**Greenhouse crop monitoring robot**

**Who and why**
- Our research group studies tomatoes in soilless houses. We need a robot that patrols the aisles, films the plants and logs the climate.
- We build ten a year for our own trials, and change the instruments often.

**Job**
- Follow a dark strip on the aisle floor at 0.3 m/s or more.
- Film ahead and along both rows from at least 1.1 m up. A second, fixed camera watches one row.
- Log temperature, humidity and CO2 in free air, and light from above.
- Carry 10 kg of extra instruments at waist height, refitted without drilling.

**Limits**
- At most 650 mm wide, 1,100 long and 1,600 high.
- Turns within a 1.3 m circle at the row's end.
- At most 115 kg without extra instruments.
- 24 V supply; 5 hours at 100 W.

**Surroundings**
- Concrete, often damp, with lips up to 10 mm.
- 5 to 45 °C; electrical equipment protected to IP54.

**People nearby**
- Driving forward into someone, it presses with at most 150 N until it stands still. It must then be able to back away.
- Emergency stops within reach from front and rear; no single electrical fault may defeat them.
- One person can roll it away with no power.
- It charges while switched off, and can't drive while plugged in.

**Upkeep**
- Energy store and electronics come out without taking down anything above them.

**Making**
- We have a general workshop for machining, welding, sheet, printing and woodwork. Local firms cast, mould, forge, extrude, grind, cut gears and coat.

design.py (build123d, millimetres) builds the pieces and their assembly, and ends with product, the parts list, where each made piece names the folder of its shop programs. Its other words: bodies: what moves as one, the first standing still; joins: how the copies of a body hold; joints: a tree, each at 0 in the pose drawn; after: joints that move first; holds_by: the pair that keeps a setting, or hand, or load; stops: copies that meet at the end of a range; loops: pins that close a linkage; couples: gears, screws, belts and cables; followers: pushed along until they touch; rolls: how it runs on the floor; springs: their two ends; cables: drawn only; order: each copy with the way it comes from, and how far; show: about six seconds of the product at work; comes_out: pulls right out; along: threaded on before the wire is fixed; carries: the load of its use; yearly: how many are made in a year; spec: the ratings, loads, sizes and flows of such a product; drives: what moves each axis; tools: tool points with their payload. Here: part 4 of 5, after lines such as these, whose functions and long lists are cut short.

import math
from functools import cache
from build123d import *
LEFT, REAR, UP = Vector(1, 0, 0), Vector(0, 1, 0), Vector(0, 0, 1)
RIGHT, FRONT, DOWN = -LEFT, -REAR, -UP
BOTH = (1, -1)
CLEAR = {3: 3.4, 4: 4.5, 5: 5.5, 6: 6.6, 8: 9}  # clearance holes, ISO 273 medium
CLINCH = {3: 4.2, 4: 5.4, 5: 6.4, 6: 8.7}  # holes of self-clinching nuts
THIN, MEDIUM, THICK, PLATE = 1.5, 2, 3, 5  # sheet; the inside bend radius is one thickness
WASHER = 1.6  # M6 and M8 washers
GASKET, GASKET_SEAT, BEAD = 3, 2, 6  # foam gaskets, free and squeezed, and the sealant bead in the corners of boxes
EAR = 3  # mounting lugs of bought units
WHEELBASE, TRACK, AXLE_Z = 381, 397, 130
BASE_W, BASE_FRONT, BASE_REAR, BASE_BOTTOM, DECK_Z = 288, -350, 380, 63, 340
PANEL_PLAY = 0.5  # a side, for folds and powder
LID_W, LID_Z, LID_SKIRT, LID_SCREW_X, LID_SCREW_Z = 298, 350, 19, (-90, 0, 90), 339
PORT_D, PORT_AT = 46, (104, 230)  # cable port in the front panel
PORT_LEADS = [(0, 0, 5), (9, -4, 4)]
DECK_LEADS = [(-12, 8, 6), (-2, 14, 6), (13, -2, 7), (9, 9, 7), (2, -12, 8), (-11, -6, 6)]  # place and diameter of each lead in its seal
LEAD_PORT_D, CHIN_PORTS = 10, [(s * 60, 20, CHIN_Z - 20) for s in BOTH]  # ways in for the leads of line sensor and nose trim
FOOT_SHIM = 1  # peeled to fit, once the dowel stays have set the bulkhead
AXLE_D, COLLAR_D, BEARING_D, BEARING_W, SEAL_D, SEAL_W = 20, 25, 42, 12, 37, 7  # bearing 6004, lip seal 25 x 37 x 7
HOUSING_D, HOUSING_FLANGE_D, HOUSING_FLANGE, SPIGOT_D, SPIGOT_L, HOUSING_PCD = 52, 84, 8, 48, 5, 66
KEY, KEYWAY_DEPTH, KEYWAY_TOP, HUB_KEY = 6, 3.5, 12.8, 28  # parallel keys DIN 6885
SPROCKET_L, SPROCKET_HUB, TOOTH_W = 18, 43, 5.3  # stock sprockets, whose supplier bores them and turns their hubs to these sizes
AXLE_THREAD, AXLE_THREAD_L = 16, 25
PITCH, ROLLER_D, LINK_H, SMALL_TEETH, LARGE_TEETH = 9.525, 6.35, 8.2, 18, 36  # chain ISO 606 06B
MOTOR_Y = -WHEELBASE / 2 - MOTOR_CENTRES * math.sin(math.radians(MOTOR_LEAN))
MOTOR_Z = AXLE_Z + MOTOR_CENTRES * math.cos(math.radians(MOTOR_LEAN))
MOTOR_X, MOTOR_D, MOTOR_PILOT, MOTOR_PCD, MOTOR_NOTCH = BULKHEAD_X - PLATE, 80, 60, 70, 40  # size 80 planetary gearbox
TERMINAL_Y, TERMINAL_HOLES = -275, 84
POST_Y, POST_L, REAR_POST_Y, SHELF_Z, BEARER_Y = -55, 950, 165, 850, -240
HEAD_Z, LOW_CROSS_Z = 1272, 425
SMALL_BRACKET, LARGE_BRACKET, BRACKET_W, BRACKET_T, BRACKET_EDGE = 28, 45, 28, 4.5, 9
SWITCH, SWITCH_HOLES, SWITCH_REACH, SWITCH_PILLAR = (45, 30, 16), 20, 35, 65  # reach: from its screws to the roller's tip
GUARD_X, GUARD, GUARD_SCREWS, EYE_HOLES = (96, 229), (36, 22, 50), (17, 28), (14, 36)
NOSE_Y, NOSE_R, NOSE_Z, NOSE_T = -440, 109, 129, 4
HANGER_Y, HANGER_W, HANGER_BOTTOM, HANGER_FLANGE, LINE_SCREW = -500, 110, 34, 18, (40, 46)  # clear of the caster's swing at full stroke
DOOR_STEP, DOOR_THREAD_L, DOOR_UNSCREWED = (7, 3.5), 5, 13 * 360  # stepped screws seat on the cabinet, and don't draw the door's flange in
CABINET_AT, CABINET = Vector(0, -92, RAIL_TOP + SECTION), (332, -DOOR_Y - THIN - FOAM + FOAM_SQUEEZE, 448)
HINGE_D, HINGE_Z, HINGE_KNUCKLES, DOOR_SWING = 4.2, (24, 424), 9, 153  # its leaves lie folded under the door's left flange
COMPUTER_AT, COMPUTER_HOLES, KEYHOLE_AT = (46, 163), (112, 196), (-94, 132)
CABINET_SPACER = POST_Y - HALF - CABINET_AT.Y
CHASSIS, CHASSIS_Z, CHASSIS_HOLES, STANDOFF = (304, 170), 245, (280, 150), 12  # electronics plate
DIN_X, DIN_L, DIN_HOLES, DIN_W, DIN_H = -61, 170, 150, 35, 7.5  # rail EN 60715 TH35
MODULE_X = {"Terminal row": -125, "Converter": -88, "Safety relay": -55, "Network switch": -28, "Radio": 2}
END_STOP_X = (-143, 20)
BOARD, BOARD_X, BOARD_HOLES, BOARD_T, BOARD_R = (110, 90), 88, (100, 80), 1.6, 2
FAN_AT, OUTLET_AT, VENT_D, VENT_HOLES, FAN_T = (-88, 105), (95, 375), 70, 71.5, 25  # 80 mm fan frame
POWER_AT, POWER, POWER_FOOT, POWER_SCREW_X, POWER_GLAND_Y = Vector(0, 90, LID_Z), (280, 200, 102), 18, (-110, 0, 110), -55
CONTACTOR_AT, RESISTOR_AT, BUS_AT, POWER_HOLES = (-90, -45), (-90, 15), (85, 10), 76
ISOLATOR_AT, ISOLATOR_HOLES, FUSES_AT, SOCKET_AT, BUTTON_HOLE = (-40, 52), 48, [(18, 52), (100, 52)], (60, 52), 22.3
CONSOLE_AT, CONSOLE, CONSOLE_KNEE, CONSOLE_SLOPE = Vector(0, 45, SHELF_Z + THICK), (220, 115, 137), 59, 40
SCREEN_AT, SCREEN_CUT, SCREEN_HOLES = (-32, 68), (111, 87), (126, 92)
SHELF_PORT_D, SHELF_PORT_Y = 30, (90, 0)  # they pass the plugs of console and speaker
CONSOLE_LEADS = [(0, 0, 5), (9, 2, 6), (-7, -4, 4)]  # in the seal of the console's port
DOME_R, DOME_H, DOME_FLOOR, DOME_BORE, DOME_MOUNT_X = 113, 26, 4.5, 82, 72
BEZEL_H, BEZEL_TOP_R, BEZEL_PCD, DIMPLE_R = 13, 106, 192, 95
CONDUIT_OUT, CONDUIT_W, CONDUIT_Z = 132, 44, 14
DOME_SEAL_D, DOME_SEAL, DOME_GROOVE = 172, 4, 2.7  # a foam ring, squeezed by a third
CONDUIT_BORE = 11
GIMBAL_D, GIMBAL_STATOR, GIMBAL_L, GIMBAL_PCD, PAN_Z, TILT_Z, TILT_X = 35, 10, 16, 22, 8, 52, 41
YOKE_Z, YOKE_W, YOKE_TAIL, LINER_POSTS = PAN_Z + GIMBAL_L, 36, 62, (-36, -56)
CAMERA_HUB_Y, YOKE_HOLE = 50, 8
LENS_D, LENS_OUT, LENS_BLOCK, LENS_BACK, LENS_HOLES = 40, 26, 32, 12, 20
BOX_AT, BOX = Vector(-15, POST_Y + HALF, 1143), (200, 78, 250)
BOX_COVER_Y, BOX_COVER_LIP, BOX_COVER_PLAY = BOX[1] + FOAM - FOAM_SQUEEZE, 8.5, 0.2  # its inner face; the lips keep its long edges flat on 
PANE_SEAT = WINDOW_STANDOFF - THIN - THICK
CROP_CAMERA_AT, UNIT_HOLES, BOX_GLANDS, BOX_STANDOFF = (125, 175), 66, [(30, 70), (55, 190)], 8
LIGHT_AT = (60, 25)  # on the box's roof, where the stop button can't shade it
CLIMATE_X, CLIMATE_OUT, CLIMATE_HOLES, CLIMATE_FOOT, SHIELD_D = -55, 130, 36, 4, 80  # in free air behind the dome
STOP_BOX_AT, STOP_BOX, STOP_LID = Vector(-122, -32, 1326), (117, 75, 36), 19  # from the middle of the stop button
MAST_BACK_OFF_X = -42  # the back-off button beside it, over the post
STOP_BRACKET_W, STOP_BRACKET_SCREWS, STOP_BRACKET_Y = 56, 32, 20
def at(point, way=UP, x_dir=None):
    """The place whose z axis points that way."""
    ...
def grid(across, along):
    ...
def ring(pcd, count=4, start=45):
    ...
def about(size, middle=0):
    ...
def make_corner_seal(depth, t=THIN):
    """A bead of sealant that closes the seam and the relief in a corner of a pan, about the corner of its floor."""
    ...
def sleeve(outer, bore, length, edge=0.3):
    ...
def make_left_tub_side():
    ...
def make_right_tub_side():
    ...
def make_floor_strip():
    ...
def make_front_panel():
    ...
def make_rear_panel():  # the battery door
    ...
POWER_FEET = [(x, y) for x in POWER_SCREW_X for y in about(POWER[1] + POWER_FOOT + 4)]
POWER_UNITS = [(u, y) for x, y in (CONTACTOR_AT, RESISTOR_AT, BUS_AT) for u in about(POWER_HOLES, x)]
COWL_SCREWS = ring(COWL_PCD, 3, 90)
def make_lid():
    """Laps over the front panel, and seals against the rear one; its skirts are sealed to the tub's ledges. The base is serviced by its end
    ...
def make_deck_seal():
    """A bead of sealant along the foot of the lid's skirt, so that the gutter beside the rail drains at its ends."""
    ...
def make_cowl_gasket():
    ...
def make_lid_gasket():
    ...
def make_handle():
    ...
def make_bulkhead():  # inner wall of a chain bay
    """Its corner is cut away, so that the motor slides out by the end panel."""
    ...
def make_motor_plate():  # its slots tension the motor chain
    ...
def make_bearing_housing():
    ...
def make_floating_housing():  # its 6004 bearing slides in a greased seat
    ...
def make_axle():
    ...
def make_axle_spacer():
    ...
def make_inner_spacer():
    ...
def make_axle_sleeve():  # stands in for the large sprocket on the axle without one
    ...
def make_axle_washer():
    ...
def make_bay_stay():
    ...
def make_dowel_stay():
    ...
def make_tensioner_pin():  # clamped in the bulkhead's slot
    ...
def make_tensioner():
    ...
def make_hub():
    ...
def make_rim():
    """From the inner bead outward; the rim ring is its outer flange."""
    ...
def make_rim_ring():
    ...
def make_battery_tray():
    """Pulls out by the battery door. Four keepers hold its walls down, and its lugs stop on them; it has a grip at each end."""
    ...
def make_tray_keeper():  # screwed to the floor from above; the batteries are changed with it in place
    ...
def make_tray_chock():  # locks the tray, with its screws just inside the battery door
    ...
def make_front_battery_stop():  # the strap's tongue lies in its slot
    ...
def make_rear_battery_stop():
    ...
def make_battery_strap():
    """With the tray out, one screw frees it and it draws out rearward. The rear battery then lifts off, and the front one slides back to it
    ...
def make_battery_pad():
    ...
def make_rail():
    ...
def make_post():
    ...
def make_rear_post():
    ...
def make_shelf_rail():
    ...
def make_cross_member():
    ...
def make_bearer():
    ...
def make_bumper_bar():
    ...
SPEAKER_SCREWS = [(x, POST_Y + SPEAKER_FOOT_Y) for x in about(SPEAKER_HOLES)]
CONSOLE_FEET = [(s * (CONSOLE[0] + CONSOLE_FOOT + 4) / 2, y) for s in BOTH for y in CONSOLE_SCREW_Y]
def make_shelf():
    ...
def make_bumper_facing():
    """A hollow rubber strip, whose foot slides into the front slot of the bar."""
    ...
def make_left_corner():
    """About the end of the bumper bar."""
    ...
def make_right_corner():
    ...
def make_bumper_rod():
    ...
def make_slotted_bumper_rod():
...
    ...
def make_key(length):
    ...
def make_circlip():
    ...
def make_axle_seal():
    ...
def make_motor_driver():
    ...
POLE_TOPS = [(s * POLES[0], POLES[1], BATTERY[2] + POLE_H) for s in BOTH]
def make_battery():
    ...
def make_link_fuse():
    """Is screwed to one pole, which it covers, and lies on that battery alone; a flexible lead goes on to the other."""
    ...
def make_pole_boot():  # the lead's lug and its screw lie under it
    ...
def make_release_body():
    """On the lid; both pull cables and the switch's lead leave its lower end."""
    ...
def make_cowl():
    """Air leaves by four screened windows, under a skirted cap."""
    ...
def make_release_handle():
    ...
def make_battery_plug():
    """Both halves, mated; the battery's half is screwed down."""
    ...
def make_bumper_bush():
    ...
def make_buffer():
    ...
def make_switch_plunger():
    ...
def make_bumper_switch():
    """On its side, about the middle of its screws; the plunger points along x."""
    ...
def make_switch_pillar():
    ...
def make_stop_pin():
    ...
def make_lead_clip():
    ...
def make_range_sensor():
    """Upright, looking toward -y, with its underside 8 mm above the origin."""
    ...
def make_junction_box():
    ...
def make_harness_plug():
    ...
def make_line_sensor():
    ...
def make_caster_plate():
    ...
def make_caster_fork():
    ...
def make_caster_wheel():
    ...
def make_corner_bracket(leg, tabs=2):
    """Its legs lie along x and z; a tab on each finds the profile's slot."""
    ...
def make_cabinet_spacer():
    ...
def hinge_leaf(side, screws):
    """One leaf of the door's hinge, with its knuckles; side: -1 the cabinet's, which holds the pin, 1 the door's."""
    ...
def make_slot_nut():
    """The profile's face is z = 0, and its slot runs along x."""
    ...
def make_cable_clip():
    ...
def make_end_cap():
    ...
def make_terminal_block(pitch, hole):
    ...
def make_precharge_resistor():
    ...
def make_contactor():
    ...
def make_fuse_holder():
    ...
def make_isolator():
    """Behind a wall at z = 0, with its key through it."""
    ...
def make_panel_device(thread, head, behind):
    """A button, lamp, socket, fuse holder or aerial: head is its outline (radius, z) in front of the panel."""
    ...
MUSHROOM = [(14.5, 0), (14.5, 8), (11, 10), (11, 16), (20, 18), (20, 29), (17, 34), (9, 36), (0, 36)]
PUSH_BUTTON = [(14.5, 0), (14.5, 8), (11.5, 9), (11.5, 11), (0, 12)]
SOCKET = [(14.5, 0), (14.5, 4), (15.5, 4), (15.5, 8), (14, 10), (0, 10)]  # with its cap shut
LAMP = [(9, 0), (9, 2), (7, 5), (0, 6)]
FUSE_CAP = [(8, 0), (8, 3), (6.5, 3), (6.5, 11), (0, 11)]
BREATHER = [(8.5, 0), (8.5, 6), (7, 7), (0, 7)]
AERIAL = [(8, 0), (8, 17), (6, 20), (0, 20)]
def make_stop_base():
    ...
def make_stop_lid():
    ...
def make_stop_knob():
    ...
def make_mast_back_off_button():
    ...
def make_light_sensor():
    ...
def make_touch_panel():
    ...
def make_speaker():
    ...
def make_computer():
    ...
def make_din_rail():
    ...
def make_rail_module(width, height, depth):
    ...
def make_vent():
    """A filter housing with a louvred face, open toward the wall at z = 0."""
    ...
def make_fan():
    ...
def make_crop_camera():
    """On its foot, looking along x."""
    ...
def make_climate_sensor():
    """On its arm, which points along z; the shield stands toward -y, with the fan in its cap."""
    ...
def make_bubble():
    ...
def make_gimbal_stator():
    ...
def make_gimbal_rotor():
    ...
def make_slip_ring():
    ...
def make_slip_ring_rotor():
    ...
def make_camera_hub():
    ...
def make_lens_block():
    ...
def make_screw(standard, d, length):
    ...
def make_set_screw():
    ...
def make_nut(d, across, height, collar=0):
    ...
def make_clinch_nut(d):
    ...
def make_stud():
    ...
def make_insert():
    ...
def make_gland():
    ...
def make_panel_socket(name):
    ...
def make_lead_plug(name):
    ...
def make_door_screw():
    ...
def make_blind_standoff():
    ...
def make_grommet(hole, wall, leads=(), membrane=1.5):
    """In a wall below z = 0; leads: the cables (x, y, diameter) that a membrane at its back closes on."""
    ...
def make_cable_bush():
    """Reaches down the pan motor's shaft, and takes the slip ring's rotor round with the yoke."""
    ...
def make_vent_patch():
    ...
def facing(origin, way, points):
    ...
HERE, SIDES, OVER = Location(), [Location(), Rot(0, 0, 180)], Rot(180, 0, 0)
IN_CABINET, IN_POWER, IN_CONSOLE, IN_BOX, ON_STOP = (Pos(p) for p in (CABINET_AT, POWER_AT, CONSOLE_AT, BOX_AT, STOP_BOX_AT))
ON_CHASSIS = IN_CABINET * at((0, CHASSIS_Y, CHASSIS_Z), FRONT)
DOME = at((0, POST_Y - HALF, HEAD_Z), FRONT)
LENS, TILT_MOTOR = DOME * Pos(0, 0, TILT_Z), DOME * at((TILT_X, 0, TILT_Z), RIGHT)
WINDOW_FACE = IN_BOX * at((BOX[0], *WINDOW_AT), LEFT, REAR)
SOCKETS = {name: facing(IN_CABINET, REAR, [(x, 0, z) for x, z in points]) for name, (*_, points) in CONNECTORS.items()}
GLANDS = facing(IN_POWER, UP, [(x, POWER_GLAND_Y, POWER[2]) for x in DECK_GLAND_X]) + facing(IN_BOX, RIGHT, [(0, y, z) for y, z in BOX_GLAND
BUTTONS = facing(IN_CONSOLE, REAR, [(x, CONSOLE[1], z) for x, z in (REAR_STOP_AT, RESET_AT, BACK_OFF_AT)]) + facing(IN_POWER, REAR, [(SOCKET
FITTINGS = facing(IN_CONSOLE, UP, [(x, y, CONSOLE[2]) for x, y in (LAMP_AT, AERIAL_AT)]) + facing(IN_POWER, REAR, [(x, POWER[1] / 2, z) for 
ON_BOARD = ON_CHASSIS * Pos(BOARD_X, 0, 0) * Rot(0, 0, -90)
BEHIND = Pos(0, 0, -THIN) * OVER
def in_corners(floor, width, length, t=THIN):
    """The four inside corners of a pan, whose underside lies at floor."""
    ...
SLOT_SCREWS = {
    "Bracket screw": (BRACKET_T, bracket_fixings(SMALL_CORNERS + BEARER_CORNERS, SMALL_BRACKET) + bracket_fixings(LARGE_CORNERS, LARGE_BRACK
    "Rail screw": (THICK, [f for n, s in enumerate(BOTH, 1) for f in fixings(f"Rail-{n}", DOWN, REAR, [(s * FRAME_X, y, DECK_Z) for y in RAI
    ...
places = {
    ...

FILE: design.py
    "Plate standoff": facing(IN_CABINET, FRONT, [(x, 0, z) for x, z in CHASSIS_SCREWS]),
    "Electronics plate": [ON_CHASSIS * Pos(0, 0, -THICK)],
    "Plate screw": facing(ON_CHASSIS, UP, grid(*CHASSIS_HOLES)),
    "Mounting rail": [ON_CHASSIS * Pos(DIN_X, 0, 0)],
    "Mounting rail screw": facing(ON_CHASSIS, UP, [(x, 0, 1) for x in about(DIN_HOLES, DIN_X)]),
    **{name: [ON_CHASSIS * Pos(x, 0, 0)] for name, x in MODULE_X.items()},
    "Rail end stop": [ON_CHASSIS * Pos(x, 0, 0) for x in END_STOP_X],
    "Board standoff": facing(ON_BOARD, UP, [(u, v, -THICK) for u, v in grid(*BOARD_HOLES)]),
    "Controller board": [ON_BOARD * Pos(0, 0, STANDOFF - THICK)],
    "Board screw": facing(ON_BOARD, UP, [(u, v, STANDOFF - THICK + BOARD_T) for u, v in grid(*BOARD_HOLES)]),
    "Fan": facing(IN_CABINET, FRONT, [(FAN_AT[0], -THIN, FAN_AT[1])]),
    "Air filter": facing(IN_CABINET, REAR, [(x, 0, z) for x, z in (FAN_AT, OUTLET_AT)]),
    "Fan screw": facing(IN_CABINET, FRONT, [(x, -THIN - FAN_T, z) for x, z in VENT_SCREWS[:4]]),
    "Vent screw": facing(IN_CABINET, FRONT, [(x, -THIN, z) for x, z in VENT_SCREWS[4:]]),
    "Cable gland": GLANDS,
    **{f"{name} {half}": found for name, found in SOCKETS.items() for half in ("socket", "plug")},
    "Gland nut": [gland * BEHIND for gland in sum(SOCKETS.values(), GLANDS)],
    # Power box
    "Power cover": [IN_POWER],
    "Power cover seal": in_corners(IN_POWER * at((0, 0, POWER[2]), DOWN), *POWER[:2]),
    "Power gasket": [IN_POWER],
    "Power cover screw": facing(IN_POWER, UP, [(x, y, GASKET_SEAT + THIN) for x, y in POWER_FEET]),
    "Precharge resistor": facing(IN_POWER, UP, [RESISTOR_AT]),
    "Contactor": facing(IN_POWER, UP, [CONTACTOR_AT]),
    "Bus bar": facing(IN_POWER, UP, [BUS_AT]),
    "Power unit screw": facing(IN_POWER, UP, [(x, y, EAR) for x, y in POWER_UNITS]),
    "Isolator switch": facing(IN_POWER, REAR, [(ISOLATOR_AT[0], POWER[1] / 2 - THIN, ISOLATOR_AT[1])]),
    "Isolator screw": facing(IN_POWER, REAR, [(x, POWER[1] / 2, ISOLATOR_AT[1]) for x in about(ISOLATOR_HOLES, ISOLATOR_AT[0])]),
    "Control fuse": FITTINGS[2:3],
    "Charge fuse": FITTINGS[3:4],
    "Breather": FITTINGS[4:],
    "Charge socket": BUTTONS[3:],
    # Console
    "Console body": [IN_CONSOLE],
    "Console hood": [IN_CONSOLE],
    "Console gasket": [IN_CONSOLE],
    "Console body seal": in_corners(IN_CONSOLE * Pos(0, CONSOLE[1] / 2, GASKET_SEAT - THIN), *CONSOLE[:2])[2:],
    "Console screw": facing(IN_CONSOLE, UP, [(x, y, GASKET_SEAT + THIN) for x, y in CONSOLE_FEET]),
    "Touch panel": facing(IN_CONSOLE, REAR, [(SCREEN_AT[0], CONSOLE[1], SCREEN_AT[1])]),
    "Touch panel screw": facing(IN_CONSOLE, FRONT, [(x, CONSOLE[1] - THIN, z) for x, z in SCREEN_SCREWS]),
    "Rear stop button": BUTTONS[:1],
    "Reset button": BUTTONS[1:2],
    "Back-off button": BUTTONS[2:3],
    "Button nut": [button * BEHIND for button in BUTTONS],
    "Pilot lamp": FITTINGS[:1],
    "Aerial": FITTINGS[1:2],
    "Lamp nut": [fitting * BEHIND for fitting in FITTINGS],
    "Speaker": [Pos(0, POST_Y, SHELF_Z + THICK)],
    "Speaker screw": [Pos(x, y, SHELF_Z + THICK + EAR) for x, y in SPEAKER_SCREWS],
    # Dome camera
    "Dome housing": [DOME],
    "Dome insert": facing(DOME, UP, [(x, y, DOME_H) for x, y in ring(BEZEL_PCD)]),
    "Dome seal": [DOME * Pos(0, 0, DOME_H - DOME_GROOVE)],
    "Conduit bung": facing(DOME, LEFT, [(-CONDUIT_OUT, 0, CONDUIT_Z)]),
    "Dome bubble": [DOME],
    "Dome ring": [DOME * Pos(0, 0, DOME_H)],
    "Dome ring screw": facing(DOME, UP, [(x, y, DOME_H + BEZEL_H - 3) for x, y in ring(BEZEL_PCD)]),
    "Camera hub": [DOME * Pos(0, CAMERA_HUB_Y, DOME_FLOOR)],
    "Gimbal stator": [DOME * Pos(0, 0, PAN_Z), TILT_MOTOR],
    "Gimbal rotor": [DOME * Pos(0, 0, PAN_Z), TILT_MOTOR * Rot(0, 0, 45)],
    "Pan motor screw": facing(DOME, DOWN, [(x, y, 3.5) for x, y in ring(GIMBAL_PCD)]),
    "Slip ring": [DOME],
    "Slip ring rotor": [DOME],
    "Pan yoke": [DOME],
    "Yoke screw": facing(DOME, UP, [(x, y, YOKE_Z + MEDIUM) for x, y in ring(GIMBAL_PCD)]) + facing(TILT_MOTOR, DOWN, [(x, y, -MEDIUM) for x, y in ring(GIMBAL_PCD)]),
    "Yoke bush": [DOME * Pos(0, 0, YOKE_Z + MEDIUM)],
    "Dome liner": [DOME],
    "Liner screw": facing(DOME, UP, [(x, 0, YOKE_Z + MEDIUM + 4) for x in LINER_POSTS]),
    "Lens bracket": [LENS],
    "Lens block": [LENS],
    "Lens screw": facing(LENS, RIGHT, [(TILT_X - GIMBAL_L - MEDIUM, u, v) for u, v in ring(GIMBAL_PCD, 2, 0)]) + facing(LENS, DOWN, [(x, 0, -LENS_BACK - MEDIUM) for x in about(LENS_HOLES)]),
    # Sensor box and stop button
    "Sensor box": [IN_BOX],
    "Sensor box cover": [IN_BOX],
    "Sensor box seal": in_corners(IN_BOX * at((BOX[0] / 2, 0, BOX[2] / 2), REAR), BOX[0], BOX[2]),
    "Box gasket": facing(IN_BOX, FRONT, [(BOX[0] / 2, BOX_COVER_Y, BOX[2] / 2)]),
    "Box cover screw": [IN_BOX * at(point + way * (THIN + BOX_COVER_PLAY), way) for point, way in BOX_COVER_FIXINGS],
    "Window standoff": facing(WINDOW_FACE, UP, [(u, v, -THIN) for u, v in WINDOW_SCREWS]),
    "Window gasket": [WINDOW_FACE],
    "Side window": [WINDOW_FACE * Pos(0, 0, PANE_SEAT)],
    "Window frame": [WINDOW_FACE * Pos(0, 0, PANE_SEAT + THICK)],
    "Window screw": facing(WINDOW_FACE, UP, [(u, v, PANE_SEAT + THICK + MEDIUM) for u, v in WINDOW_SCREWS]),
    "Box standoff": facing(IN_BOX, REAR, [(x, 0, z) for x, z in BOX_STANDOFFS]),
    "Crop camera": facing(IN_BOX, REAR, [(CROP_CAMERA_AT[0], BOX_STANDOFF, CROP_CAMERA_AT[1])]),
    "Climate sensor": [at((CLIMATE_X, BOX_AT.Y, HEAD_Z), REAR)],
    "Box unit screw": facing(IN_BOX, REAR, [(x, BOX_STANDOFF + EAR, z) for x, z in BOX_STANDOFFS]),
    "Stop bracket": [ON_STOP],

    "Stop button base": [ON_STOP],
    "Stop button lid": [ON_STOP * Pos(0, 0, STOP_BOX[2])],
    "Stop button": [ON_STOP * Pos(0, 0, STOP_BOX[2] + STOP_LID)],
    "Mast back-off button": [ON_STOP * Pos(MAST_BACK_OFF_X, 0, STOP_BOX[2] + STOP_LID)],
    "Stop button screw": facing(ON_STOP, DOWN, [(x, STOP_BRACKET_Y, -THICK) for x in about(STOP_BRACKET_SCREWS)]),
    "Light sensor": facing(IN_BOX, UP, [(*LIGHT_AT, BOX[2])]),
}

# Screws by their job: standard, thread, length. All that have no lock nut go in with medium thread lock.
SCREWS = {
    ("ISO7380", 3, 4): ["Hinge screw", "Door leaf screw"],
    ("ISO7380", 3, 6): ["Board screw", "Touch panel screw", "Yoke screw", "Lens screw", "Terminal screw", "Driver screw", "Window screw"],
    ("ISO7380", 3, 8): ["Range sensor screw", "Bush screw", "Pan motor screw", "Box unit screw", "Liner screw"],
    ("ISO7380", 3, 20): ["Battery plug screw"],
    ("ISO7380", 4, 6): ["Box cover screw"],
    ("ISO7380", 4, 8): ["Lid screw", "Power cover screw", "Bumper bush screw", "Line sensor screw", "Computer screw", "Junction screw", "Guard screw", "Speaker screw", "Power unit screw", "Main fuse screw", "Vent screw", "Isolator screw"],
    ("ISO7380", 4, 10): ["Pillar screw", "Cowl screw", "Stop button screw", "Battery door screw", "Console screw"],
    ("ISO7380", 4, 12): ["Skirt screw"],
    ("ISO7380", 4, 16): ["Dome ring screw"],
    ("ISO7380", 4, 25): ["Switch screw"],
    ("ISO7380", 4, 35): ["Fan screw"],
    ("ISO7380", 5, 6): ["Mounting rail screw"],
    ("ISO7380", 5, 8): ["Floor strip screw"],
    ("ISO7380", 5, 10): ["Handle screw", "Panel screw", "Caster bracket screw", "Plate screw"],
    ("ISO7380", 5, 12): ["Tray screw"],
    ("ISO7380", 5, 30): ["Keeper screw"],
    ("ISO10642", 5, 12): ["Pin screw"],
    ("ISO7380", 6, 10): ["Pole screw", "Cabinet screw", "Caster screw with thread lock", "Rail screw", "Shelf screw", "Cabinet foot screw", "Sensor box screw", "Stop bracket screw"],
    ("ISO7380", 6, 12): ["Stay screw", "Dowel screw", "Bulkhead screw", "Climate sensor screw", "Strap screw", "Motor plate screw", "Sensor plate screw"],
    ("ISO7380", 6, 14): ["Gearmotor screw", "Dome screw", "Corner screw"],
    ("ISO7380", 6, 16): ["Housing screw with thread lock"],
    ("ISO4762", 6, 12): ["Bracket screw"],
    ("ISO7380", 6, 30): ["Pivot screw"],
    ("ISO7380", 6, 40): ["Nose screw"],
    ("ISO7380", 8, 16): ["Axle screw with thread lock"],
    ("ISO4762", 8, 16): ["Tensioner screw"],
    ("ISO7380", 8, 45): ["Wheel screw"],
}
SCREW_OF = {name: size for size, names in SCREWS.items() for name in names}

# Screws into clinch nuts: the thread, the depth to the nut, and the sheets that hold equal runs of the nuts
TUB, BULKHEADS = ["Left tub side-1", "Right tub side-1"], ["Bulkhead-1", "Bulkhead-2"]
CLINCHED = {
    "Panel screw": (5, 2 * THICK + PANEL_PLAY, ["Front panel-1", "Rear panel-1"]),
    "Lid screw": (4, MEDIUM + THICK, ["Front panel-1"]),
    "Battery door screw": (4, THICK + GASKET_SEAT + MEDIUM, ["Lid-1"]),
    "Bulkhead screw": (6, 2 * THICK + FOOT_SHIM, BULKHEADS),
    "Housing screw with thread lock": (6, HOUSING_FLANGE + THICK, TUB + BULKHEADS),
    "Motor plate screw": (6, PLATE + THICK, BULKHEADS),
    "Tray screw": (5, PLATE + THICK, TUB),
    "Main fuse screw": (4, EAR + THICK, ["Battery tray-1"]),
    "Bumper buffer": (6, THICK, ["Front panel-1"]),
    "Caster bracket screw": (5, NOSE_T + THICK, ["Front panel-1"]),
    "Strap screw": (6, PLATE + THICK, ["Rear battery stop-1"]),
    "Caster screw with thread lock": (6, 2 * THICK, ["Caster carrier-1"]),
    "Door screw": (4, DOOR_STEP[1] + THIN, ["Cabinet-1"]),
    "Mounting rail screw": (5, 1 + THICK, ["Electronics plate-1"]),
    "Power cover screw": (4, THIN + GASKET_SEAT + MEDIUM, ["Lid-1"]),
    "Power unit screw": (4, EAR + MEDIUM, ["Lid-1"]),
    "Console screw": (4, THIN + GASKET_SEAT + THICK, ["Shelf-1"]),
    "Speaker screw": (4, EAR + THICK, ["Shelf-1"]),
    "Liner screw": (3, 4 + MEDIUM, ["Pan yoke-1"]),
    "Box cover screw": (4, 2 * THIN + BOX_COVER_PLAY, ["Sensor box-1"]),
}
NUTS = {f"M{d} clinch nut": [] for d in CLINCH}
for name, (d, depth, sheets) in CLINCHED.items():
    NUTS[f"M{d} clinch nut"] += [(sheets[k * len(sheets) // len(places[name])], place * Pos(0, 0, -depth) * OVER) for k, place in enumerate(places[name])]
NUTS["Slot nut"] = [fixing for _, found in SLOT_SCREWS.values() for fixing in found]
places |= {name: [place for _, place in found] for name, found in NUTS.items()}


def copies(name, piece):
    return [place * piece for place in places[name]]


def screws(name):
    return copies(name, make_screw(*SCREW_OF[name]))


if __name__ == "__main__":
    assembly = Compound(children=[
        *copies("Left tub side", make_left_tub_side()),  # Left tub side
        *copies("Right tub side", make_right_tub_side()),  # Right tub side
        *copies("Floor strip", make_floor_strip()),  # Floor strip
        *copies("Front panel", make_front_panel()),  # Front panel
        *copies("Rear panel", make_rear_panel()),  # Rear panel
        *copies("Lid", make_lid()),  # Lid
        *copies("Lid gasket", make_lid_gasket()),  # Lid gasket
        *copies("Brake release", make_release_body()),  # Brake release
        *copies("Brake release handle", make_release_handle()),  # Brake release handle
        *copies("Brake release nut", make_nut(22, 26, 5)),  # Brake release nut
        *copies("Handle", make_handle()),  # Handle
        *copies("Port grommet", make_grommet(PORT_D, THICK, PORT_LEADS)),  # Port grommet
        *copies("Lead grommet", make_grommet(LEAD_PORT_D, THICK)),  # Lead grommet
        *copies("Shelf grommet", make_grommet(SHELF_PORT_D, THICK)),  # Shelf grommet
        *copies("Console lead seal", make_grommet(SHELF_PORT_D, THICK, CONSOLE_LEADS, 10)),  # Console lead seal
        *copies("Deck lead seal", make_grommet(PORT_D, MEDIUM, DECK_LEADS, 12)),  # Deck lead seal
        *copies("Lid seal", make_corner_seal(LID_Z - DECK_Z, MEDIUM)),  # Lid seal
        *copies("Deck seal", make_deck_seal()),  # Deck seal
        *copies("Cowl gasket", make_cowl_gasket()),  # Cowl gasket
        *copies("Vent cowl", make_cowl()),  # Vent cowl
        *copies("Bulkhead", make_bulkhead()),  # Bulkhead
        *copies("Bay stay", make_bay_stay()),  # Bay stay
        *copies("Dowel stay", make_dowel_stay()),  # Dowel stay
        *copies("Dowel washer", sleeve(18, 6.4, WASHER, 0)),  # Dowel washer
        *copies("Foot shim", sleeve(16, CLEAR[6], FOOT_SHIM, 0)),  # Foot shim
        *copies("Tensioner pin", make_tensioner_pin()),  # Tensioner pin
        *copies("Tensioner washer", sleeve(16, 8.4, WASHER, 0)),  # Tensioner washer
        *copies("Tensioner", make_tensioner()),  # Tensioner
        *copies("Bearing housing", make_bearing_housing()),  # Bearing housing
        *copies("Floating housing", make_floating_housing()),  # Floating housing
        *copies("Circlip", make_circlip()),  # Circlip
        *copies("Bearing outer ring", sleeve(BEARING_D, 27.6, BEARING_W)),  # Bearing outer ring
        *copies("Bearing inner ring", sleeve(27, AXLE_D, BEARING_W, 0)),  # Bearing inner ring
        *copies("Axle seal", make_axle_seal()),  # Axle seal
        *copies("Axle", make_axle()),  # Axle
        *copies("Axle spacer", make_axle_spacer()),  # Axle spacer
        *copies("Inner spacer", make_inner_spacer()),  # Inner spacer
        *copies("Axle sleeve", make_axle_sleeve()),  # Axle sleeve
        *copies("Axle washer", make_axle_washer()),  # Axle washer
        *copies("Long sprocket key", make_key(2 * SPROCKET_L)),  # Long sprocket key
        *copies("Sprocket key", make_key(SPROCKET_L)),  # Sprocket key
        *copies("Hub key", make_key(HUB_KEY)),  # Hub key
        *copies("Small sprocket", make_sprocket(SMALL_TEETH)),  # Small sprocket
        *copies("Large sprocket", make_sprocket(LARGE_TEETH)),  # Large sprocket
        *copies("Sprocket set screw", make_set_screw()),  # Sprocket set screw
        *copies("Axle chain", make_chain(SMALL_TEETH, SMALL_TEETH, (0, -WHEELBASE))),  # Axle chain
        *copies("Motor chain", make_chain(LARGE_TEETH, SMALL_TEETH, (MOTOR_Z - AXLE_Z, -WHEELBASE / 2 - MOTOR_Y))),  # Motor chain
        *copies("Gearmotor", make_gearmotor()),  # Gearmotor
        *copies("Gearmotor shaft", make_gearmotor_shaft()),  # Gearmotor shaft
        *copies("Motor plate", make_motor_plate()),  # Motor plate
        *copies("Motor driver", make_motor_driver()),  # Motor driver
        *copies("Hub", make_hub()),  # Hub
        *copies("Rim", make_rim()),  # Rim
        *copies("Tyre", make_tyre()),  # Tyre
        *copies("Rim ring", make_rim_ring()),  # Rim ring
        *copies("Hub washer", sleeve(30, 17, 3, 0)),  # Hub washer
        *copies("Hub nut", make_nut(AXLE_THREAD, 24, 14.8, 4.8)),  # Hub nut
        *copies("Battery tray", make_battery_tray()),  # Battery tray
        *copies("Battery", make_battery()),  # Battery
        *copies("Tray keeper", make_tray_keeper()),  # Tray keeper
        *copies("Tray chock", make_tray_chock()),  # Tray chock
        *copies("Link fuse", make_link_fuse()),  # Link fuse
        *copies("Pole boot", make_pole_boot()),  # Pole boot
        *copies("Battery strap", make_battery_strap()),  # Battery strap
        *copies("Battery pad", make_battery_pad()),  # Battery pad
        *copies("Front battery stop", make_front_battery_stop()),  # Front battery stop
        *copies("Rear battery stop", make_rear_battery_stop()),  # Rear battery stop
        *copies("Battery stop stud", make_stud()),  # Battery stop stud
        *copies("Battery stop nut", make_nut(6, 10, 5.2, 1.8)),  # Battery stop nut
        *copies("Main fuse", make_fuse_holder()),  # Main fuse
        *copies("Battery plug", make_battery_plug()),  # Battery plug
        *copies("Signal terminal block", make_terminal_block(TERMINAL_HOLES, 3)),  # Signal terminal block
        *copies("Rail", make_rail()),  # Rail
        *copies("Post", make_post()),  # Post
        *copies("Rear post", make_rear_post()),  # Rear post
        *copies("Shelf rail", make_shelf_rail()),  # Shelf rail
        *copies("Cross member", make_cross_member()),  # Cross member
        *copies("Bearer", make_bearer()),  # Bearer
        *copies("Small corner bracket", make_corner_bracket(SMALL_BRACKET)),  # Small corner bracket
        *copies("Bearer bracket", make_corner_bracket(SMALL_BRACKET, 1)),  # Bearer bracket
        *copies("Large corner bracket", make_corner_bracket(LARGE_BRACKET)),  # Large corner bracket
        *copies("Slot nut", make_slot_nut()),  # Slot nut
        *copies("M3 clinch nut", make_clinch_nut(3)),  # M3 clinch nut
        *copies("M4 clinch nut", make_clinch_nut(4)),  # M4 clinch nut
        *copies("M5 clinch nut", make_clinch_nut(5)),  # M5 clinch nut
        *copies("M6 clinch nut", make_clinch_nut(6)),  # M6 clinch nut
        *copies("End cap", make_end_cap()),  # End cap
        *copies("Cable clip", make_cable_clip()),  # Cable clip
        *copies("Shelf", make_shelf()),  # Shelf
        *copies("Bumper bar", make_bumper_bar()),  # Bumper bar
        *copies("Bumper facing", make_bumper_facing()),  # Bumper facing
        *copies("Left corner", make_left_corner()),  # Left corner
        *copies("Right corner", make_right_corner()),  # Right corner
        *copies("Wide washer", sleeve(18, 6.4, WASHER, 0)),  # Wide washer
        *copies("Bumper rod", make_bumper_rod()),  # Bumper rod
        *copies("Slotted bumper rod", make_slotted_bumper_rod()),  # Slotted bumper rod
        *copies("Bumper pivot", make_bumper_pivot()),  # Bumper pivot
        *copies("Bumper spring", make_bumper_spring()),  # Bumper spring
        *copies("Bumper bush", make_bumper_bush()),  # Bumper bush
        *copies("Bumper buffer", make_buffer()),  # Bumper buffer
        *copies("Stop pin", make_stop_pin()),  # Stop pin
        *copies("Switch pillar", make_switch_pillar()),  # Switch pillar
        *copies("Bumper switch", make_bumper_switch()),  # Bumper switch
        *copies("Switch plunger", make_switch_plunger()),  # Switch plunger
        *copies("Sensor plate", make_sensor_plate()),  # Sensor plate
        *copies("Sensor guard", make_sensor_guard()),  # Sensor guard
        *copies("Range sensor", make_range_sensor()),  # Range sensor
        *copies("Junction box", make_junction_box()),  # Junction box
        *copies("Harness plug", make_harness_plug()),  # Harness plug
        *copies("Nose top", make_nose_top()),  # Nose top
        *copies("Nose band", make_nose_band()),  # Nose band
        *copies("Nose skirt", make_nose_skirt()),  # Nose skirt
        *copies("Nose trim", make_nose_trim()),  # Nose trim
        *copies("Nose guard", make_nose_guard()),  # Nose guard
        *copies("Nose spacer", make_nose_spacer()),  # Nose spacer
        *copies("Lead clip", make_lead_clip()),  # Lead clip
        *copies("Skirt nut", make_nut(4, 7, 3.2, 1.8)),  # Skirt nut
        *copies("Sensor hanger", make_sensor_hanger()),  # Sensor hanger
        *copies("Line sensor", make_line_sensor()),  # Line sensor
        *copies("Caster bracket", make_caster_bracket()),  # Caster bracket
        *copies("Caster carrier", make_caster_carrier()),  # Caster carrier
        *copies("Caster bush", make_caster_bush()),  # Caster bush
        *copies("Caster spring", make_caster_spring()),  # Caster spring
        *copies("Caster pin", make_caster_pin()),  # Caster pin
        *copies("Caster plate", make_caster_plate()),  # Caster plate
        *copies("Caster fork", make_caster_fork()),  # Caster fork
        *copies("Caster wheel", make_caster_wheel()),  # Caster wheel
        *copies("Cabinet", make_cabinet()),  # Cabinet
        *copies("Cabinet door", make_cabinet_door()),  # Cabinet door
        *copies("Door gasket", make_door_gasket()),  # Door gasket
        *copies("Cabinet seal", make_corner_seal(CABINET[1])),  # Cabinet seal
        *copies("Hinge leaf", hinge_leaf(-1, HINGE_SCREWS)),  # Hinge leaf
        *copies("Door leaf", hinge_leaf(1, LEAF_SCREWS)),  # Door leaf
        *copies("Door screw", make_door_screw()),  # Door screw
        *copies("Cabinet spacer", make_cabinet_spacer()),  # Cabinet spacer
        *copies("Vent patch", make_vent_patch()),  # Vent patch
        *copies("Computer", make_computer()),  # Computer
        *copies("Plate standoff", sleeve(7.1, 5, STANDOFF, 0)),  # Plate standoff
        *copies("Electronics plate", make_electronics_plate()),  # Electronics plate
        *copies("Mounting rail", make_din_rail()),  # Mounting rail
        *copies("Terminal row", make_rail_module(30, 70, 60)),  # Terminal row
        *copies("Converter", make_rail_module(40, 90, 90)),  # Converter
        *copies("Safety relay", make_rail_module(22.5, 90, 90)),  # Safety relay
        *copies("Network switch", make_rail_module(26, 90, 90)),  # Network switch
        *copies("Radio", make_rail_module(30, 90, 90)),  # Radio
        *copies("Rail end stop", make_rail_module(5, 50, 36)),  # Rail end stop
        *copies("Board standoff", sleeve(4.2, 3, STANDOFF, 0)),  # Board standoff
        *copies("Controller board", make_controller_board()),  # Controller board
        *copies("Fan", make_fan()),  # Fan
        *copies("Air filter", make_vent()),  # Air filter
        *copies("Cable gland", make_gland()),  # Cable gland
        *copies("Safety socket", make_panel_socket("Safety")),  # Safety socket
        *copies("Safety plug", make_lead_plug("Safety")),  # Safety plug
        *copies("Supply socket", make_panel_socket("Supply")),  # Supply socket
        *copies("Supply plug", make_lead_plug("Supply")),  # Supply plug
        *copies("Contactor socket", make_panel_socket("Contactor")),  # Contactor socket
        *copies("Contactor plug", make_lead_plug("Contactor")),  # Contactor plug
        *copies("Signal socket", make_panel_socket("Signal")),  # Signal socket
        *copies("Signal plug", make_lead_plug("Signal")),  # Signal plug
        *copies("Head socket", make_panel_socket("Head")),  # Head socket
        *copies("Head plug", make_lead_plug("Head")),  # Head plug
        *copies("Network socket", make_panel_socket("Network")),  # Network socket
        *copies("Network plug", make_lead_plug("Network")),  # Network plug
        *copies("Screen socket", make_panel_socket("Screen")),  # Screen socket
        *copies("Screen plug", make_lead_plug("Screen")),  # Screen plug
        *copies("USB socket", make_panel_socket("USB")),  # USB socket
        *copies("USB plug", make_lead_plug("USB")),  # USB plug
        *copies("Coaxial socket", make_panel_socket("Coaxial")),  # Coaxial socket
        *copies("Coaxial plug", make_lead_plug("Coaxial")),  # Coaxial plug
        *copies("Console socket", make_panel_socket("Console")),  # Console socket
        *copies("Console plug", make_lead_plug("Console")),  # Console plug
        *copies("Gland nut", make_nut(16, 20, 5)),  # Gland nut
        *copies("Power cover", make_power_cover()),  # Power cover
        *copies("Power cover seal", make_corner_seal(POWER[2] - GASKET_SEAT)),  # Power cover seal
        *copies("Power gasket", make_power_gasket()),  # Power gasket
        *copies("Precharge resistor", make_precharge_resistor()),  # Precharge resistor
        *copies("Charge fuse", make_panel_device(12, FUSE_CAP, 30)),  # Charge fuse
        *copies("Breather", make_panel_device(12, BREATHER, 13)),  # Breather
        *copies("Contactor", make_contactor()),  # Contactor
        *copies("Control fuse", make_panel_device(12, FUSE_CAP, 30)),  # Control fuse
        *copies("Bus bar", make_terminal_block(POWER_HOLES, CLEAR[4])),  # Bus bar
        *copies("Isolator switch", make_isolator()),  # Isolator switch
        *copies("Charge socket", make_panel_device(22, SOCKET, 30)),  # Charge socket
        *copies("Console body", make_console_body()),  # Console body
        *copies("Console hood", make_console_hood()),  # Console hood
        *copies("Console gasket", make_console_gasket()),  # Console gasket
        *copies("Console body seal", make_console_seal()),  # Console body seal
        *copies("Touch panel", make_touch_panel()),  # Touch panel
        *copies("Rear stop button", make_panel_device(22, MUSHROOM, 30)),  # Rear stop button
        *copies("Reset button", make_panel_device(22, PUSH_BUTTON, 30)),  # Reset button
        *copies("Back-off button", make_panel_device(22, PUSH_BUTTON, 30)),  # Back-off button
        *copies("Button nut", make_nut(22, 26, 5)),  # Button nut
        *copies("Pilot lamp", make_panel_device(12, LAMP, 20)),  # Pilot lamp
        *copies("Aerial", make_panel_device(12, AERIAL, 13)),  # Aerial
        *copies("Lamp nut", make_nut(12, 15, 4)),  # Lamp nut
        *copies("Speaker", make_speaker()),  # Speaker
        *copies("Dome housing", make_dome_housing()),  # Dome housing
        *copies("Dome insert", make_insert()),  # Dome insert
        *copies("Dome seal", make_dome_seal()),  # Dome seal
        *copies("Sealing washer", sleeve(18, 6.4, WASHER, 0)),  # Sealing washer
        *copies("Conduit bung", sleeve(CONDUIT_BORE + 0.5, 5, 12)),  # Conduit bung
        *copies("Dome bubble", make_bubble()),  # Dome bubble
        *copies("Dome ring", make_dome_ring()),  # Dome ring
        *copies("Camera hub", make_camera_hub()),  # Camera hub
        *copies("Gimbal stator", make_gimbal_stator()),  # Gimbal stator
        *copies("Gimbal rotor", make_gimbal_rotor()),  # Gimbal rotor
        *copies("Slip ring", make_slip_ring()),  # Slip ring
        *copies("Slip ring rotor", make_slip_ring_rotor()),  # Slip ring rotor
        *copies("Pan yoke", make_pan_yoke()),  # Pan yoke
        *copies("Yoke bush", make_cable_bush()),  # Yoke bush
        *copies("Dome liner", make_dome_liner()),  # Dome liner
        *copies("Lens bracket", make_lens_bracket()),  # Lens bracket
        *copies("Lens block", make_lens_block()),  # Lens block
        *copies("Sensor box", make_sensor_box()),  # Sensor box
        *copies("Sensor box cover", make_sensor_box_cover()),  # Sensor box cover
        *copies("Sensor box seal", make_corner_seal(BOX[1])),  # Sensor box seal
        *copies("Box gasket", make_box_gasket()),  # Box gasket
        *copies("Side window", make_side_window()),  # Side window
        *copies("Window frame", make_window_frame()),  # Window frame
        *copies("Window gasket", make_window_gasket()),  # Window gasket
        *copies("Window standoff", make_blind_standoff()),  # Window standoff
        *copies("Box standoff", sleeve(4.2, 3, BOX_STANDOFF, 0)),  # Box standoff
        *copies("Crop camera", make_crop_camera()),  # Crop camera
        *copies("Climate sensor", make_climate_sensor()),  # Climate sensor
        *copies("Stop bracket", make_stop_bracket()),  # Stop bracket
        *copies("Stop button base", make_stop_base()),  # Stop button base
        *copies("Stop button lid", make_stop_lid()),  # Stop button lid
        *copies("Stop button", make_stop_knob()),  # Stop button
        *copies("Mast back-off button", make_mast_back_off_button()),  # Mast back-off button
        *copies("Light sensor", make_light_sensor()),  # Light sensor
        *screws("Bracket screw"),  # Bracket screw
        *screws("Rail screw"),  # Rail screw
        *screws("Shelf screw"),  # Shelf screw
        *screws("Cabinet screw"),  # Cabinet screw
        *screws("Cabinet foot screw"),  # Cabinet foot screw
        *screws("Dome screw"),  # Dome screw
        *screws("Sensor box screw"),  # Sensor box screw
        *screws("Stop bracket screw"),  # Stop bracket screw
        *screws("Corner screw"),  # Corner screw
        *screws("Sensor plate screw"),  # Sensor plate screw
        *screws("Handle screw"),  # Handle screw
        *screws("Panel screw"),  # Panel screw
        *screws("Lid screw"),  # Lid screw
        *screws("Bulkhead screw"),  # Bulkhead screw
        *screws("Stay screw"),  # Stay screw
        *screws("Tensioner screw"),  # Tensioner screw
        *screws("Housing screw with thread lock"),  # Housing screw with thread lock
        *screws("Axle screw with thread lock"),  # Axle screw with thread lock
        *screws("Gearmotor screw"),  # Gearmotor screw
        *screws("Motor plate screw"),  # Motor plate screw
        *screws("Driver screw"),  # Driver screw
        *screws("Wheel screw"),  # Wheel screw
        *screws("Keeper screw"),  # Keeper screw
        *screws("Tray screw"),  # Tray screw
        *screws("Strap screw"),  # Strap screw
        *screws("Cowl screw"),  # Cowl screw
        *screws("Main fuse screw"),  # Main fuse screw
        *screws("Battery plug screw"),  # Battery plug screw
        *screws("Terminal screw"),  # Terminal screw
        *screws("Bush screw"),  # Bush screw
        *screws("Pillar screw"),  # Pillar screw
        *screws("Switch screw"),  # Switch screw
        *screws("Guard screw"),  # Guard screw
        *screws("Range sensor screw"),  # Range sensor screw
        *screws("Junction screw"),  # Junction screw
        *screws("Nose screw"),  # Nose screw
        *screws("Skirt screw"),  # Skirt screw
        *screws("Caster bracket screw"),  # Caster bracket screw
        *screws("Line sensor screw"),  # Line sensor screw
        *screws("Pin screw"),  # Pin screw
        *screws("Caster screw with thread lock"),  # Caster screw with thread lock
        *screws("Hinge screw"),  # Hinge screw
        *screws("Door leaf screw"),  # Door leaf screw
        *screws("Floor strip screw"),  # Floor strip screw
        *screws("Battery door screw"),  # Battery door screw
        *screws("Dowel screw"),  # Dowel screw
        *screws("Pole screw"),  # Pole screw
        *screws("Pivot screw"),  # Pivot screw
        *screws("Bumper bush screw"),  # Bumper bush screw
        *screws("Climate sensor screw"),  # Climate sensor screw
        *screws("Computer screw"),  # Computer screw
        *screws("Plate screw"),  # Plate screw
        *screws("Mounting rail screw"),  # Mounting rail screw
        *screws("Board screw"),  # Board screw
        *screws("Fan screw"),  # Fan screw
        *screws("Vent screw"),  # Vent screw
        *screws("Power cover screw"),  # Power cover screw
        *screws("Power unit screw"),  # Power unit screw
        *screws("Isolator screw"),  # Isolator screw
        *screws("Console screw"),  # Console screw
        *screws("Touch panel screw"),  # Touch panel screw
        *screws("Speaker screw"),  # Speaker screw
        *screws("Dome ring screw"),  # Dome ring screw
        *screws("Pan motor screw"),  # Pan motor screw
        *screws("Yoke screw"),  # Yoke screw
        *screws("Liner screw"),  # Liner screw
        *screws("Lens screw"),  # Lens screw
        *screws("Box cover screw"),  # Box cover screw
        *screws("Window screw"),  # Window screw
        *screws("Box unit screw"),  # Box unit screw
        *screws("Stop button screw"),  # Stop button screw
    ])

# The product

STEEL, STAINLESS, TURNING_STEEL = "mild steel S235", "stainless steel 304", "free-cutting steel 11SMnPb30"
SHEET, BAR, PROFILE, ACETAL, NYLON = "aluminium 5052-H32", "aluminium 6061-T6", "aluminium 6063-T6", "acetal (POM)", "PA12"
CREAM, PALE, GREY, YELLOW = "#dcd0bd paint", "#c9c8ba paint", "#8f8988 paint", "#f2a516 paint"
GEARMOTOR = "brushless motor 24 V 200 W with 50:1 planetary gearbox, 22 N m at 60 rpm, with spring brake 0.6 N m, hand release and encoder"
RELEASE_UNIT = "turn-to-lock pull handle with two Bowden cables and a two-circuit switch"
DOOR_HINGE, SLIP_RING = "stainless continuous hinge 1.5 x 400, tapped M3", "capsule slip ring, 18 ways, 1 A"
SEALANT = "polyurethane seam sealant"
GIMBAL = "hollow-shaft gimbal servo motor 35 mm 12 V 0.1 N m with encoder"
SWIVEL_CASTER, JUNCTION, STOP_STATION = "swivel caster 63 mm, 50 kg", "sensor junction box with keyed plug", "station with emergency stop, two NC contacts, and hold-to-run button, three NO contacts"
LIMIT_SWITCH = "roller plunger safety limit switch 24 V 2 A, IP67, two direct-opening NC contacts (IEC 60947-5-1 annex K)"
COARSE = {3: 0.5, 4: 0.7, 5: 0.8, 6: 1}


def made(material, finish):
    return {"material": material, "finish": finish}


def bought(what, finish, grams, threads=(), **more):
    return {"bought": what, "finish": finish, "grams": grams, **({"threads": threads} if threads else {}), **more}


def tapped(d, mouth, way, depth, pitch=None):
    return {"male": False, "d": d, "pitch": pitch or COARSE[d], "from": Vector(mouth), "to": Vector(mouth) + way * depth}


def barrel(d, length=12, pitch=1.5, start=0):
    return {"male": True, "d": d, "pitch": pitch, "from": [0, 0, -start], "to": [0, 0, -start - length]}


VENT_THREADS = [tapped(4, p, UP, 11) for p in grid(VENT_HOLES, VENT_HOLES)]
pieces = {
    "Left tub side": made(STEEL, CREAM),
    "Right tub side": made(STEEL, CREAM),
    "Floor strip": made(SHEET, "aluminium"),
    "Front panel": made(STEEL, CREAM),
    "Rear panel": made(STEEL, CREAM),
    "Lid": made(SHEET, CREAM),
    "Lid gasket": made("foam", "black rubber"),
    "Brake release": bought(RELEASE_UNIT, "black plastic", 60, [barrel(22)]),
    "Brake release handle": bought(RELEASE_UNIT, "red plastic", 40),
    "Brake release nut": bought("panel nut M22 x 1.5", "black plastic", 3, [tapped(22, (0, 0, 0), UP, 5, 1.5)]),
    "Handle": made(STAINLESS, "stainless steel"),
    "Port grommet": bought("rubber membrane grommet for a 46 mm hole", "black rubber", 8, material="rubber EPDM"),
    "Lead grommet": bought("rubber grommet 6 x 10 x 3", "black rubber", 1, material="rubber EPDM"),
    "Shelf grommet": bought("rubber grommet 26 x 30 x 3", "black rubber", 4, material="rubber EPDM"),
    "Console lead seal": bought("split cable entry seal for a 30 mm hole and three leads, IP66", "black rubber", 10, material="rubber EPDM"),
    "Deck lead seal": bought("split cable entry seal for a 46 mm hole and six leads, IP66", "black rubber", 25, material="rubber EPDM"),
    "Lid seal": bought(SEALANT, "grey plastic", 0.2, material="TPU"),
    "Deck seal": bought(SEALANT, "grey plastic", 16, material="TPU"),
    "Cowl gasket": made("foam", "black rubber"),
    "Vent cowl": bought("rainproof mushroom vent 40 mm with insect screen, 8 cm2 free", "black plastic", 40, [tapped(4, p, UP, 7) for p in COWL_SCREWS], material="PA6"),
    "Bulkhead": made(STEEL, "zinc steel"),
    "Bay stay": made(BAR, "aluminium"),
    "Dowel stay": made(BAR, "aluminium"),
    "Dowel washer": bought("wide washer ISO 7093 M6", "stainless steel", 3, material=STAINLESS),
    "Foot shim": bought("laminated shim washer 6.6 x 16 x 1", "stainless steel", 1, material=STAINLESS),
    "Tensioner pin": made("stainless steel 303", "stainless steel"),
    "Tensioner washer": {"bought": "ISO7089 M8"},
    "Tensioner": made(ACETAL, "white plastic"),
    "Bearing housing": made(BAR, "aluminium"),
    "Floating housing": made(BAR, "aluminium"),
    "Circlip": bought("internal circlip DIN 472 42 x 1.75, stainless", "stainless steel", 5, material="stainless spring steel 301", flexible=True),
    "Bearing outer ring": {"bought": "BEARING 6004"},
    "Bearing inner ring": {"bought": "BEARING 6004"},
    "Axle seal": bought("radial shaft seal 25 x 37 x 7 NBR", "black rubber", 7, material="rubber NBR"),
    "Axle": made("steel C45", "zinc steel"),
    "Axle spacer": made(TURNING_STEEL, "zinc steel"),
    "Inner spacer": made(TURNING_STEEL, "zinc steel"),
    "Axle sleeve": made(TURNING_STEEL, "zinc steel"),
    "Axle washer": made(STEEL, "zinc steel"),
    "Long sprocket key": bought("parallel key DIN 6885 A 6 x 6 x 36", "steel", 10, material="steel C45"),
    "Sprocket key": bought("parallel key DIN 6885 A 6 x 6 x 18", "steel", 5, material="steel C45"),
    "Hub key": bought("parallel key DIN 6885 A 6 x 6 x 28", "steel", 8, material="steel C45"),
    "Small sprocket": bought("zinc-plated sprocket 06B-1 18 teeth, supplied with bore 20, keyway and hub faced to 43 x 18", "zinc steel", 190, [tapped(5, (SPROCKET_HUB / 2, 0, SET_SCREW_Z), RIGHT, 7)], material="steel C45"),
    "Large sprocket": bought("zinc-plated sprocket 06B-1 36 teeth, supplied with bore 20, keyway and hub turned to 43 x 18", "zinc steel", 480, material="steel C45"),
    "Sprocket set screw": {"bought": "ISO4026 M5x6"},
    "Axle chain": bought("nickel-plated lube-free roller chain 06B-1, 9.525 mm pitch, 98 links", "steel", 380),
    "Motor chain": bought("nickel-plated lube-free roller chain 06B-1, 9.525 mm pitch, 66 links, riveted endless", "steel", 260),
    "Gearmotor": bought(GEARMOTOR, "black paint", 3500, [tapped(6, p, DOWN, 10) for p in ring(MOTOR_PCD)]),
    "Gearmotor shaft": bought(GEARMOTOR, "steel", 150),
    "Motor plate": made(STEEL, "zinc steel"),
    "Motor driver": bought("brushless motor driver 24 V 10 A, 25 A peak, IP54, with two-channel safe torque off, reverse-creep input, separately fed brake output and RS-485", "dark blue paint", 320),
    "Hub": made("steel C45", "black zinc steel"),
    "Rim": made(BAR, "black anodised aluminium"),
    "Tyre": bought("foam-filled tyre 3.00-4, 260 x 85, block tread, for split rims", "black rubber", 1600, material="rubber NR"),
    "Rim ring": made(SHEET, "aluminium"),
    "Hub washer": {"bought": "ISO7089 M16"},
    "Hub nut": {"bought": "ISO7040 M16"},
    "Battery tray": made(SHEET, "aluminium"),
    "Battery": bought("sealed lead-acid battery 12 V 35 Ah, size U1 with M6 insert terminals, 197 x 132 x 170", "dark grey plastic", 10500, [tapped(6, p, DOWN, 10) for p in POLE_TOPS]),
    "Link fuse": bought("battery-terminal fuse holder with 40 A fuse, insulating cover and flexible 6 mm2 lead", "black plastic", 30),
    "Pole boot": bought("battery terminal boot, packed with silicone grease", "black rubber", 5, material="rubber EPDM"),
    "Tray chock": made(SHEET, "aluminium"),
    "Tray keeper": made(BAR, "aluminium"),
    "Battery strap": made(SHEET, "aluminium"),
    "Battery pad": made("foam", "black rubber"),
    "Front battery stop": made(SHEET, "aluminium"),
    "Rear battery stop": made(SHEET, "aluminium"),
    "Battery stop stud": {"bought": "STUD M6x15"},
    "Battery stop nut": {"bought": "ISO7040 M6"},
    "Main fuse": bought("fuse holder with 30 A fuse", "black plastic", 60),
    "Battery plug": bought("keyed two-pole battery connector pair 50 A", "red plastic", 70),
    "Signal terminal block": bought("sealed signal distribution block with keyed plugs", "black plastic", 50, [tapped(3, (x, 0, 0), UP, EAR) for x in about(TERMINAL_HOLES)]),
    "Rail": made(PROFILE, "aluminium"),
    "Post": made(PROFILE, "aluminium"),
    "Rear post": made(PROFILE, "aluminium"),
    "Shelf rail": made(PROFILE, "aluminium"),
    "Cross member": made(PROFILE, "aluminium"),
    "Bearer": made(PROFILE, "aluminium"),
    "Small corner bracket": bought("cast corner bracket 28 x 28 for 30 profile, with locating tabs", "aluminium", 20, material="aluminium A380"),
    "Bearer bracket": bought("cast corner bracket 28 x 28 for 30 profile, one locating tab snapped off", "aluminium", 20, material="aluminium A380"),
    "Large corner bracket": bought("cast corner bracket 45 x 45 for 30 profile, with locating tabs", "aluminium", 42, material="aluminium A380"),
    "Slot nut": bought("T-slot nut M6 with spring ball, slot 8", "zinc steel", 9, [tapped(6, (0, 0, -0.6), DOWN, 6.6)], material="mild steel S235"),
    "M3 clinch nut": {"bought": "CLINCH M3"},
    "M4 clinch nut": {"bought": "CLINCH M4"},
    "M5 clinch nut": {"bought": "CLINCH M5"},
    "M6 clinch nut": {"bought": "CLINCH M6"},
    "End cap": bought("profile end cap 30 x 30, with ribbed peg", "black plastic", 3, material="PA6"),
    "Cable clip": bought("quarter-turn cable clip, slot 8", "black plastic", 2, material="PA6"),
    "Shelf": made(SHEET, "aluminium"),
    "Bumper bar": made(PROFILE, "aluminium"),
    "Bumper facing": made("rubber EPDM", "black rubber"),
    "Left corner": made(NYLON, YELLOW),
    "Right corner": made(NYLON, YELLOW),
    "Wide washer": bought("wide washer ISO 7093 M6", "stainless steel", 3, material=STAINLESS),
    "Bumper rod": made("bearing steel 100Cr6", "chrome"),
    "Slotted bumper rod": made("bearing steel 100Cr6", "chrome"),
    "Bumper pivot": made("phosphor bronze", "bronze"),
    "Bumper spring": made(STAINLESS, "stainless steel"),
    "Bumper bush": bought("flanged linear ball bush LMH12L, 12 x 21 x 57, stainless, sealed at both ends", "stainless steel", 80, material="stainless steel 420"),
    "Bumper buffer": bought("rubber buffer 20 x 15 with M6 x 10 stud", "black rubber", 12, [barrel(6, 10, 1)], material="rubber NR"),
    "Stop pin": bought("spring pin ISO 8752 4 x 20, stainless", "stainless steel", 1, material="stainless spring steel 301"),
    "Switch pillar": bought("hexagon pillar M4 x 65, tapped at both ends, 8 across flats", "stainless steel", 26, [tapped(4, (0, 0, 0), UP, 12), tapped(4, (0, 0, SWITCH_PILLAR), DOWN, 12)], material=STAINLESS),
    "Bumper switch": bought(LIMIT_SWITCH, "black plastic", 60),
    "Switch plunger": bought(LIMIT_SWITCH, "stainless steel", 10),
    "Sensor plate": made(SHEET, "aluminium"),
    "Sensor guard": made(STAINLESS, "stainless steel"),
    "Range sensor": bought("photoelectric range sensor 24 V, 0.05 to 1 m", "black plastic", 20, [tapped(3, (-6, 0, z), LEFT, 12) for z in EYE_HOLES]),
    "Junction box": bought(JUNCTION, "black plastic", 50),
    "Harness plug": bought(JUNCTION, "white plastic", 8),
    "Nose top": made(SHEET, "aluminium"),
    "Nose band": made(SHEET, "aluminium"),
    "Nose skirt": made("rubber EPDM", "black rubber"),
    "Nose trim": bought("self-adhesive tape switch 16 x 3, four-wire, 24 V", "#d9c525 rubber", 30, material="rubber EPDM"),
    "Nose guard": made(SHEET, "black anodised aluminium"),

    "Nose spacer": made(BAR, "black anodised aluminium"),
    "Lead clip": bought("self-adhesive cable clip for a 4 mm lead", "black plastic", 1, material="PA6"),
    "Skirt nut": {"bought": "ISO10511 M4"},
    "Sensor hanger": made(SHEET, "aluminium"),
    "Line sensor": bought("optical line sensor array 24 V, nine channels", "black plastic", 90, [tapped(4, (s * LINE_SCREW[0], 0, 0), FRONT, 9) for s in BOTH]),
    "Caster bracket": made(SHEET, "aluminium"),
    "Caster carrier": made(STEEL, "zinc steel"),
    "Caster bush": made(ACETAL, "black plastic"),
    "Caster spring": made(STAINLESS, "stainless steel"),
    "Caster pin": made("stainless steel 303", "stainless steel"),
    "Caster plate": bought(SWIVEL_CASTER, "zinc steel", 110),
    "Caster fork": bought(SWIVEL_CASTER, "zinc steel", 125),
    "Caster wheel": bought(SWIVEL_CASTER, "dark grey plastic", 80),
    "Cabinet": made(SHEET, CREAM),
    "Cabinet door": made(SHEET, CREAM),
    "Door gasket": made("foam", "black rubber"),
    "Cabinet seal": bought(SEALANT, "grey plastic", 4, material="TPU"),
    "Hinge leaf": bought(DOOR_HINGE, CREAM, 85, [tapped(3, p, LEFT, THIN) for p in HINGE_SCREWS]),
    "Door leaf": bought(DOOR_HINGE, CREAM, 75, [tapped(3, Vector(p) + LEFT * HINGE_D, RIGHT, THIN) for p in LEAF_SCREWS]),
    "Door screw": bought("stepped socket screw M4 x 5, step 7 x 3.5", "stainless steel", 3, [barrel(4, DOOR_THREAD_L, COARSE[4], DOOR_STEP[1])], material=STAINLESS),
    "Cabinet spacer": bought("hexagon pillar M6 x 22, male and female, 13 across flats", "stainless steel", 24, [barrel(6, 8, 1), tapped(6, (0, 0, CABINET_SPACER), DOWN, 12)], material=STAINLESS),
    "Vent patch": bought("self-adhesive vent membrane 19 mm", "black plastic", 0.1),
    "Computer": bought("fanless computer 12 V 25 W", "dark grey paint", 1300, [tapped(4, p, UP, 10) for p in grid(*COMPUTER_HOLES)]),
    "Plate standoff": {"bought": "STANDOFF M5x12"},
    "Electronics plate": made(SHEET, "aluminium"),
    "Mounting rail": bought("mounting rail TH35 x 7.5, 170 long", "zinc steel", 55, material="galvanised steel DX51D"),
    "Terminal row": bought("fused terminal row for TH35 rail, 24 V 6 A", "grey plastic", 80),
    "Converter": bought("DC-DC converter 24 V to 12 V 60 W for TH35 rail", "grey plastic", 220),
    "Safety relay": bought("configurable two-channel safety relay 24 V with muting and feedback inputs, for TH35 rail", "yellow plastic", 180),
    "Network switch": bought("five-port PoE network switch 24 V for TH35 rail", "dark blue plastic", 200),
    "Radio": bought("wireless LAN client 24 V with outside aerial, for TH35 rail", "white plastic", 180),
    "Rail end stop": bought("snap-on end stop for TH35 rail", "grey plastic", 6),
    "Board standoff": {"bought": "STANDOFF M3x12"},
    "Controller board": made("FR4", "green plastic"),
    "Fan": bought("fan 80 x 80 x 25, 24 V 2 W", "black plastic", 85),
    "Air filter": bought("louvred air filter 80 mm", "light grey plastic", 40, VENT_THREADS),
    "Cable gland": {"bought": "GLAND M16", "finish": "black plastic"},
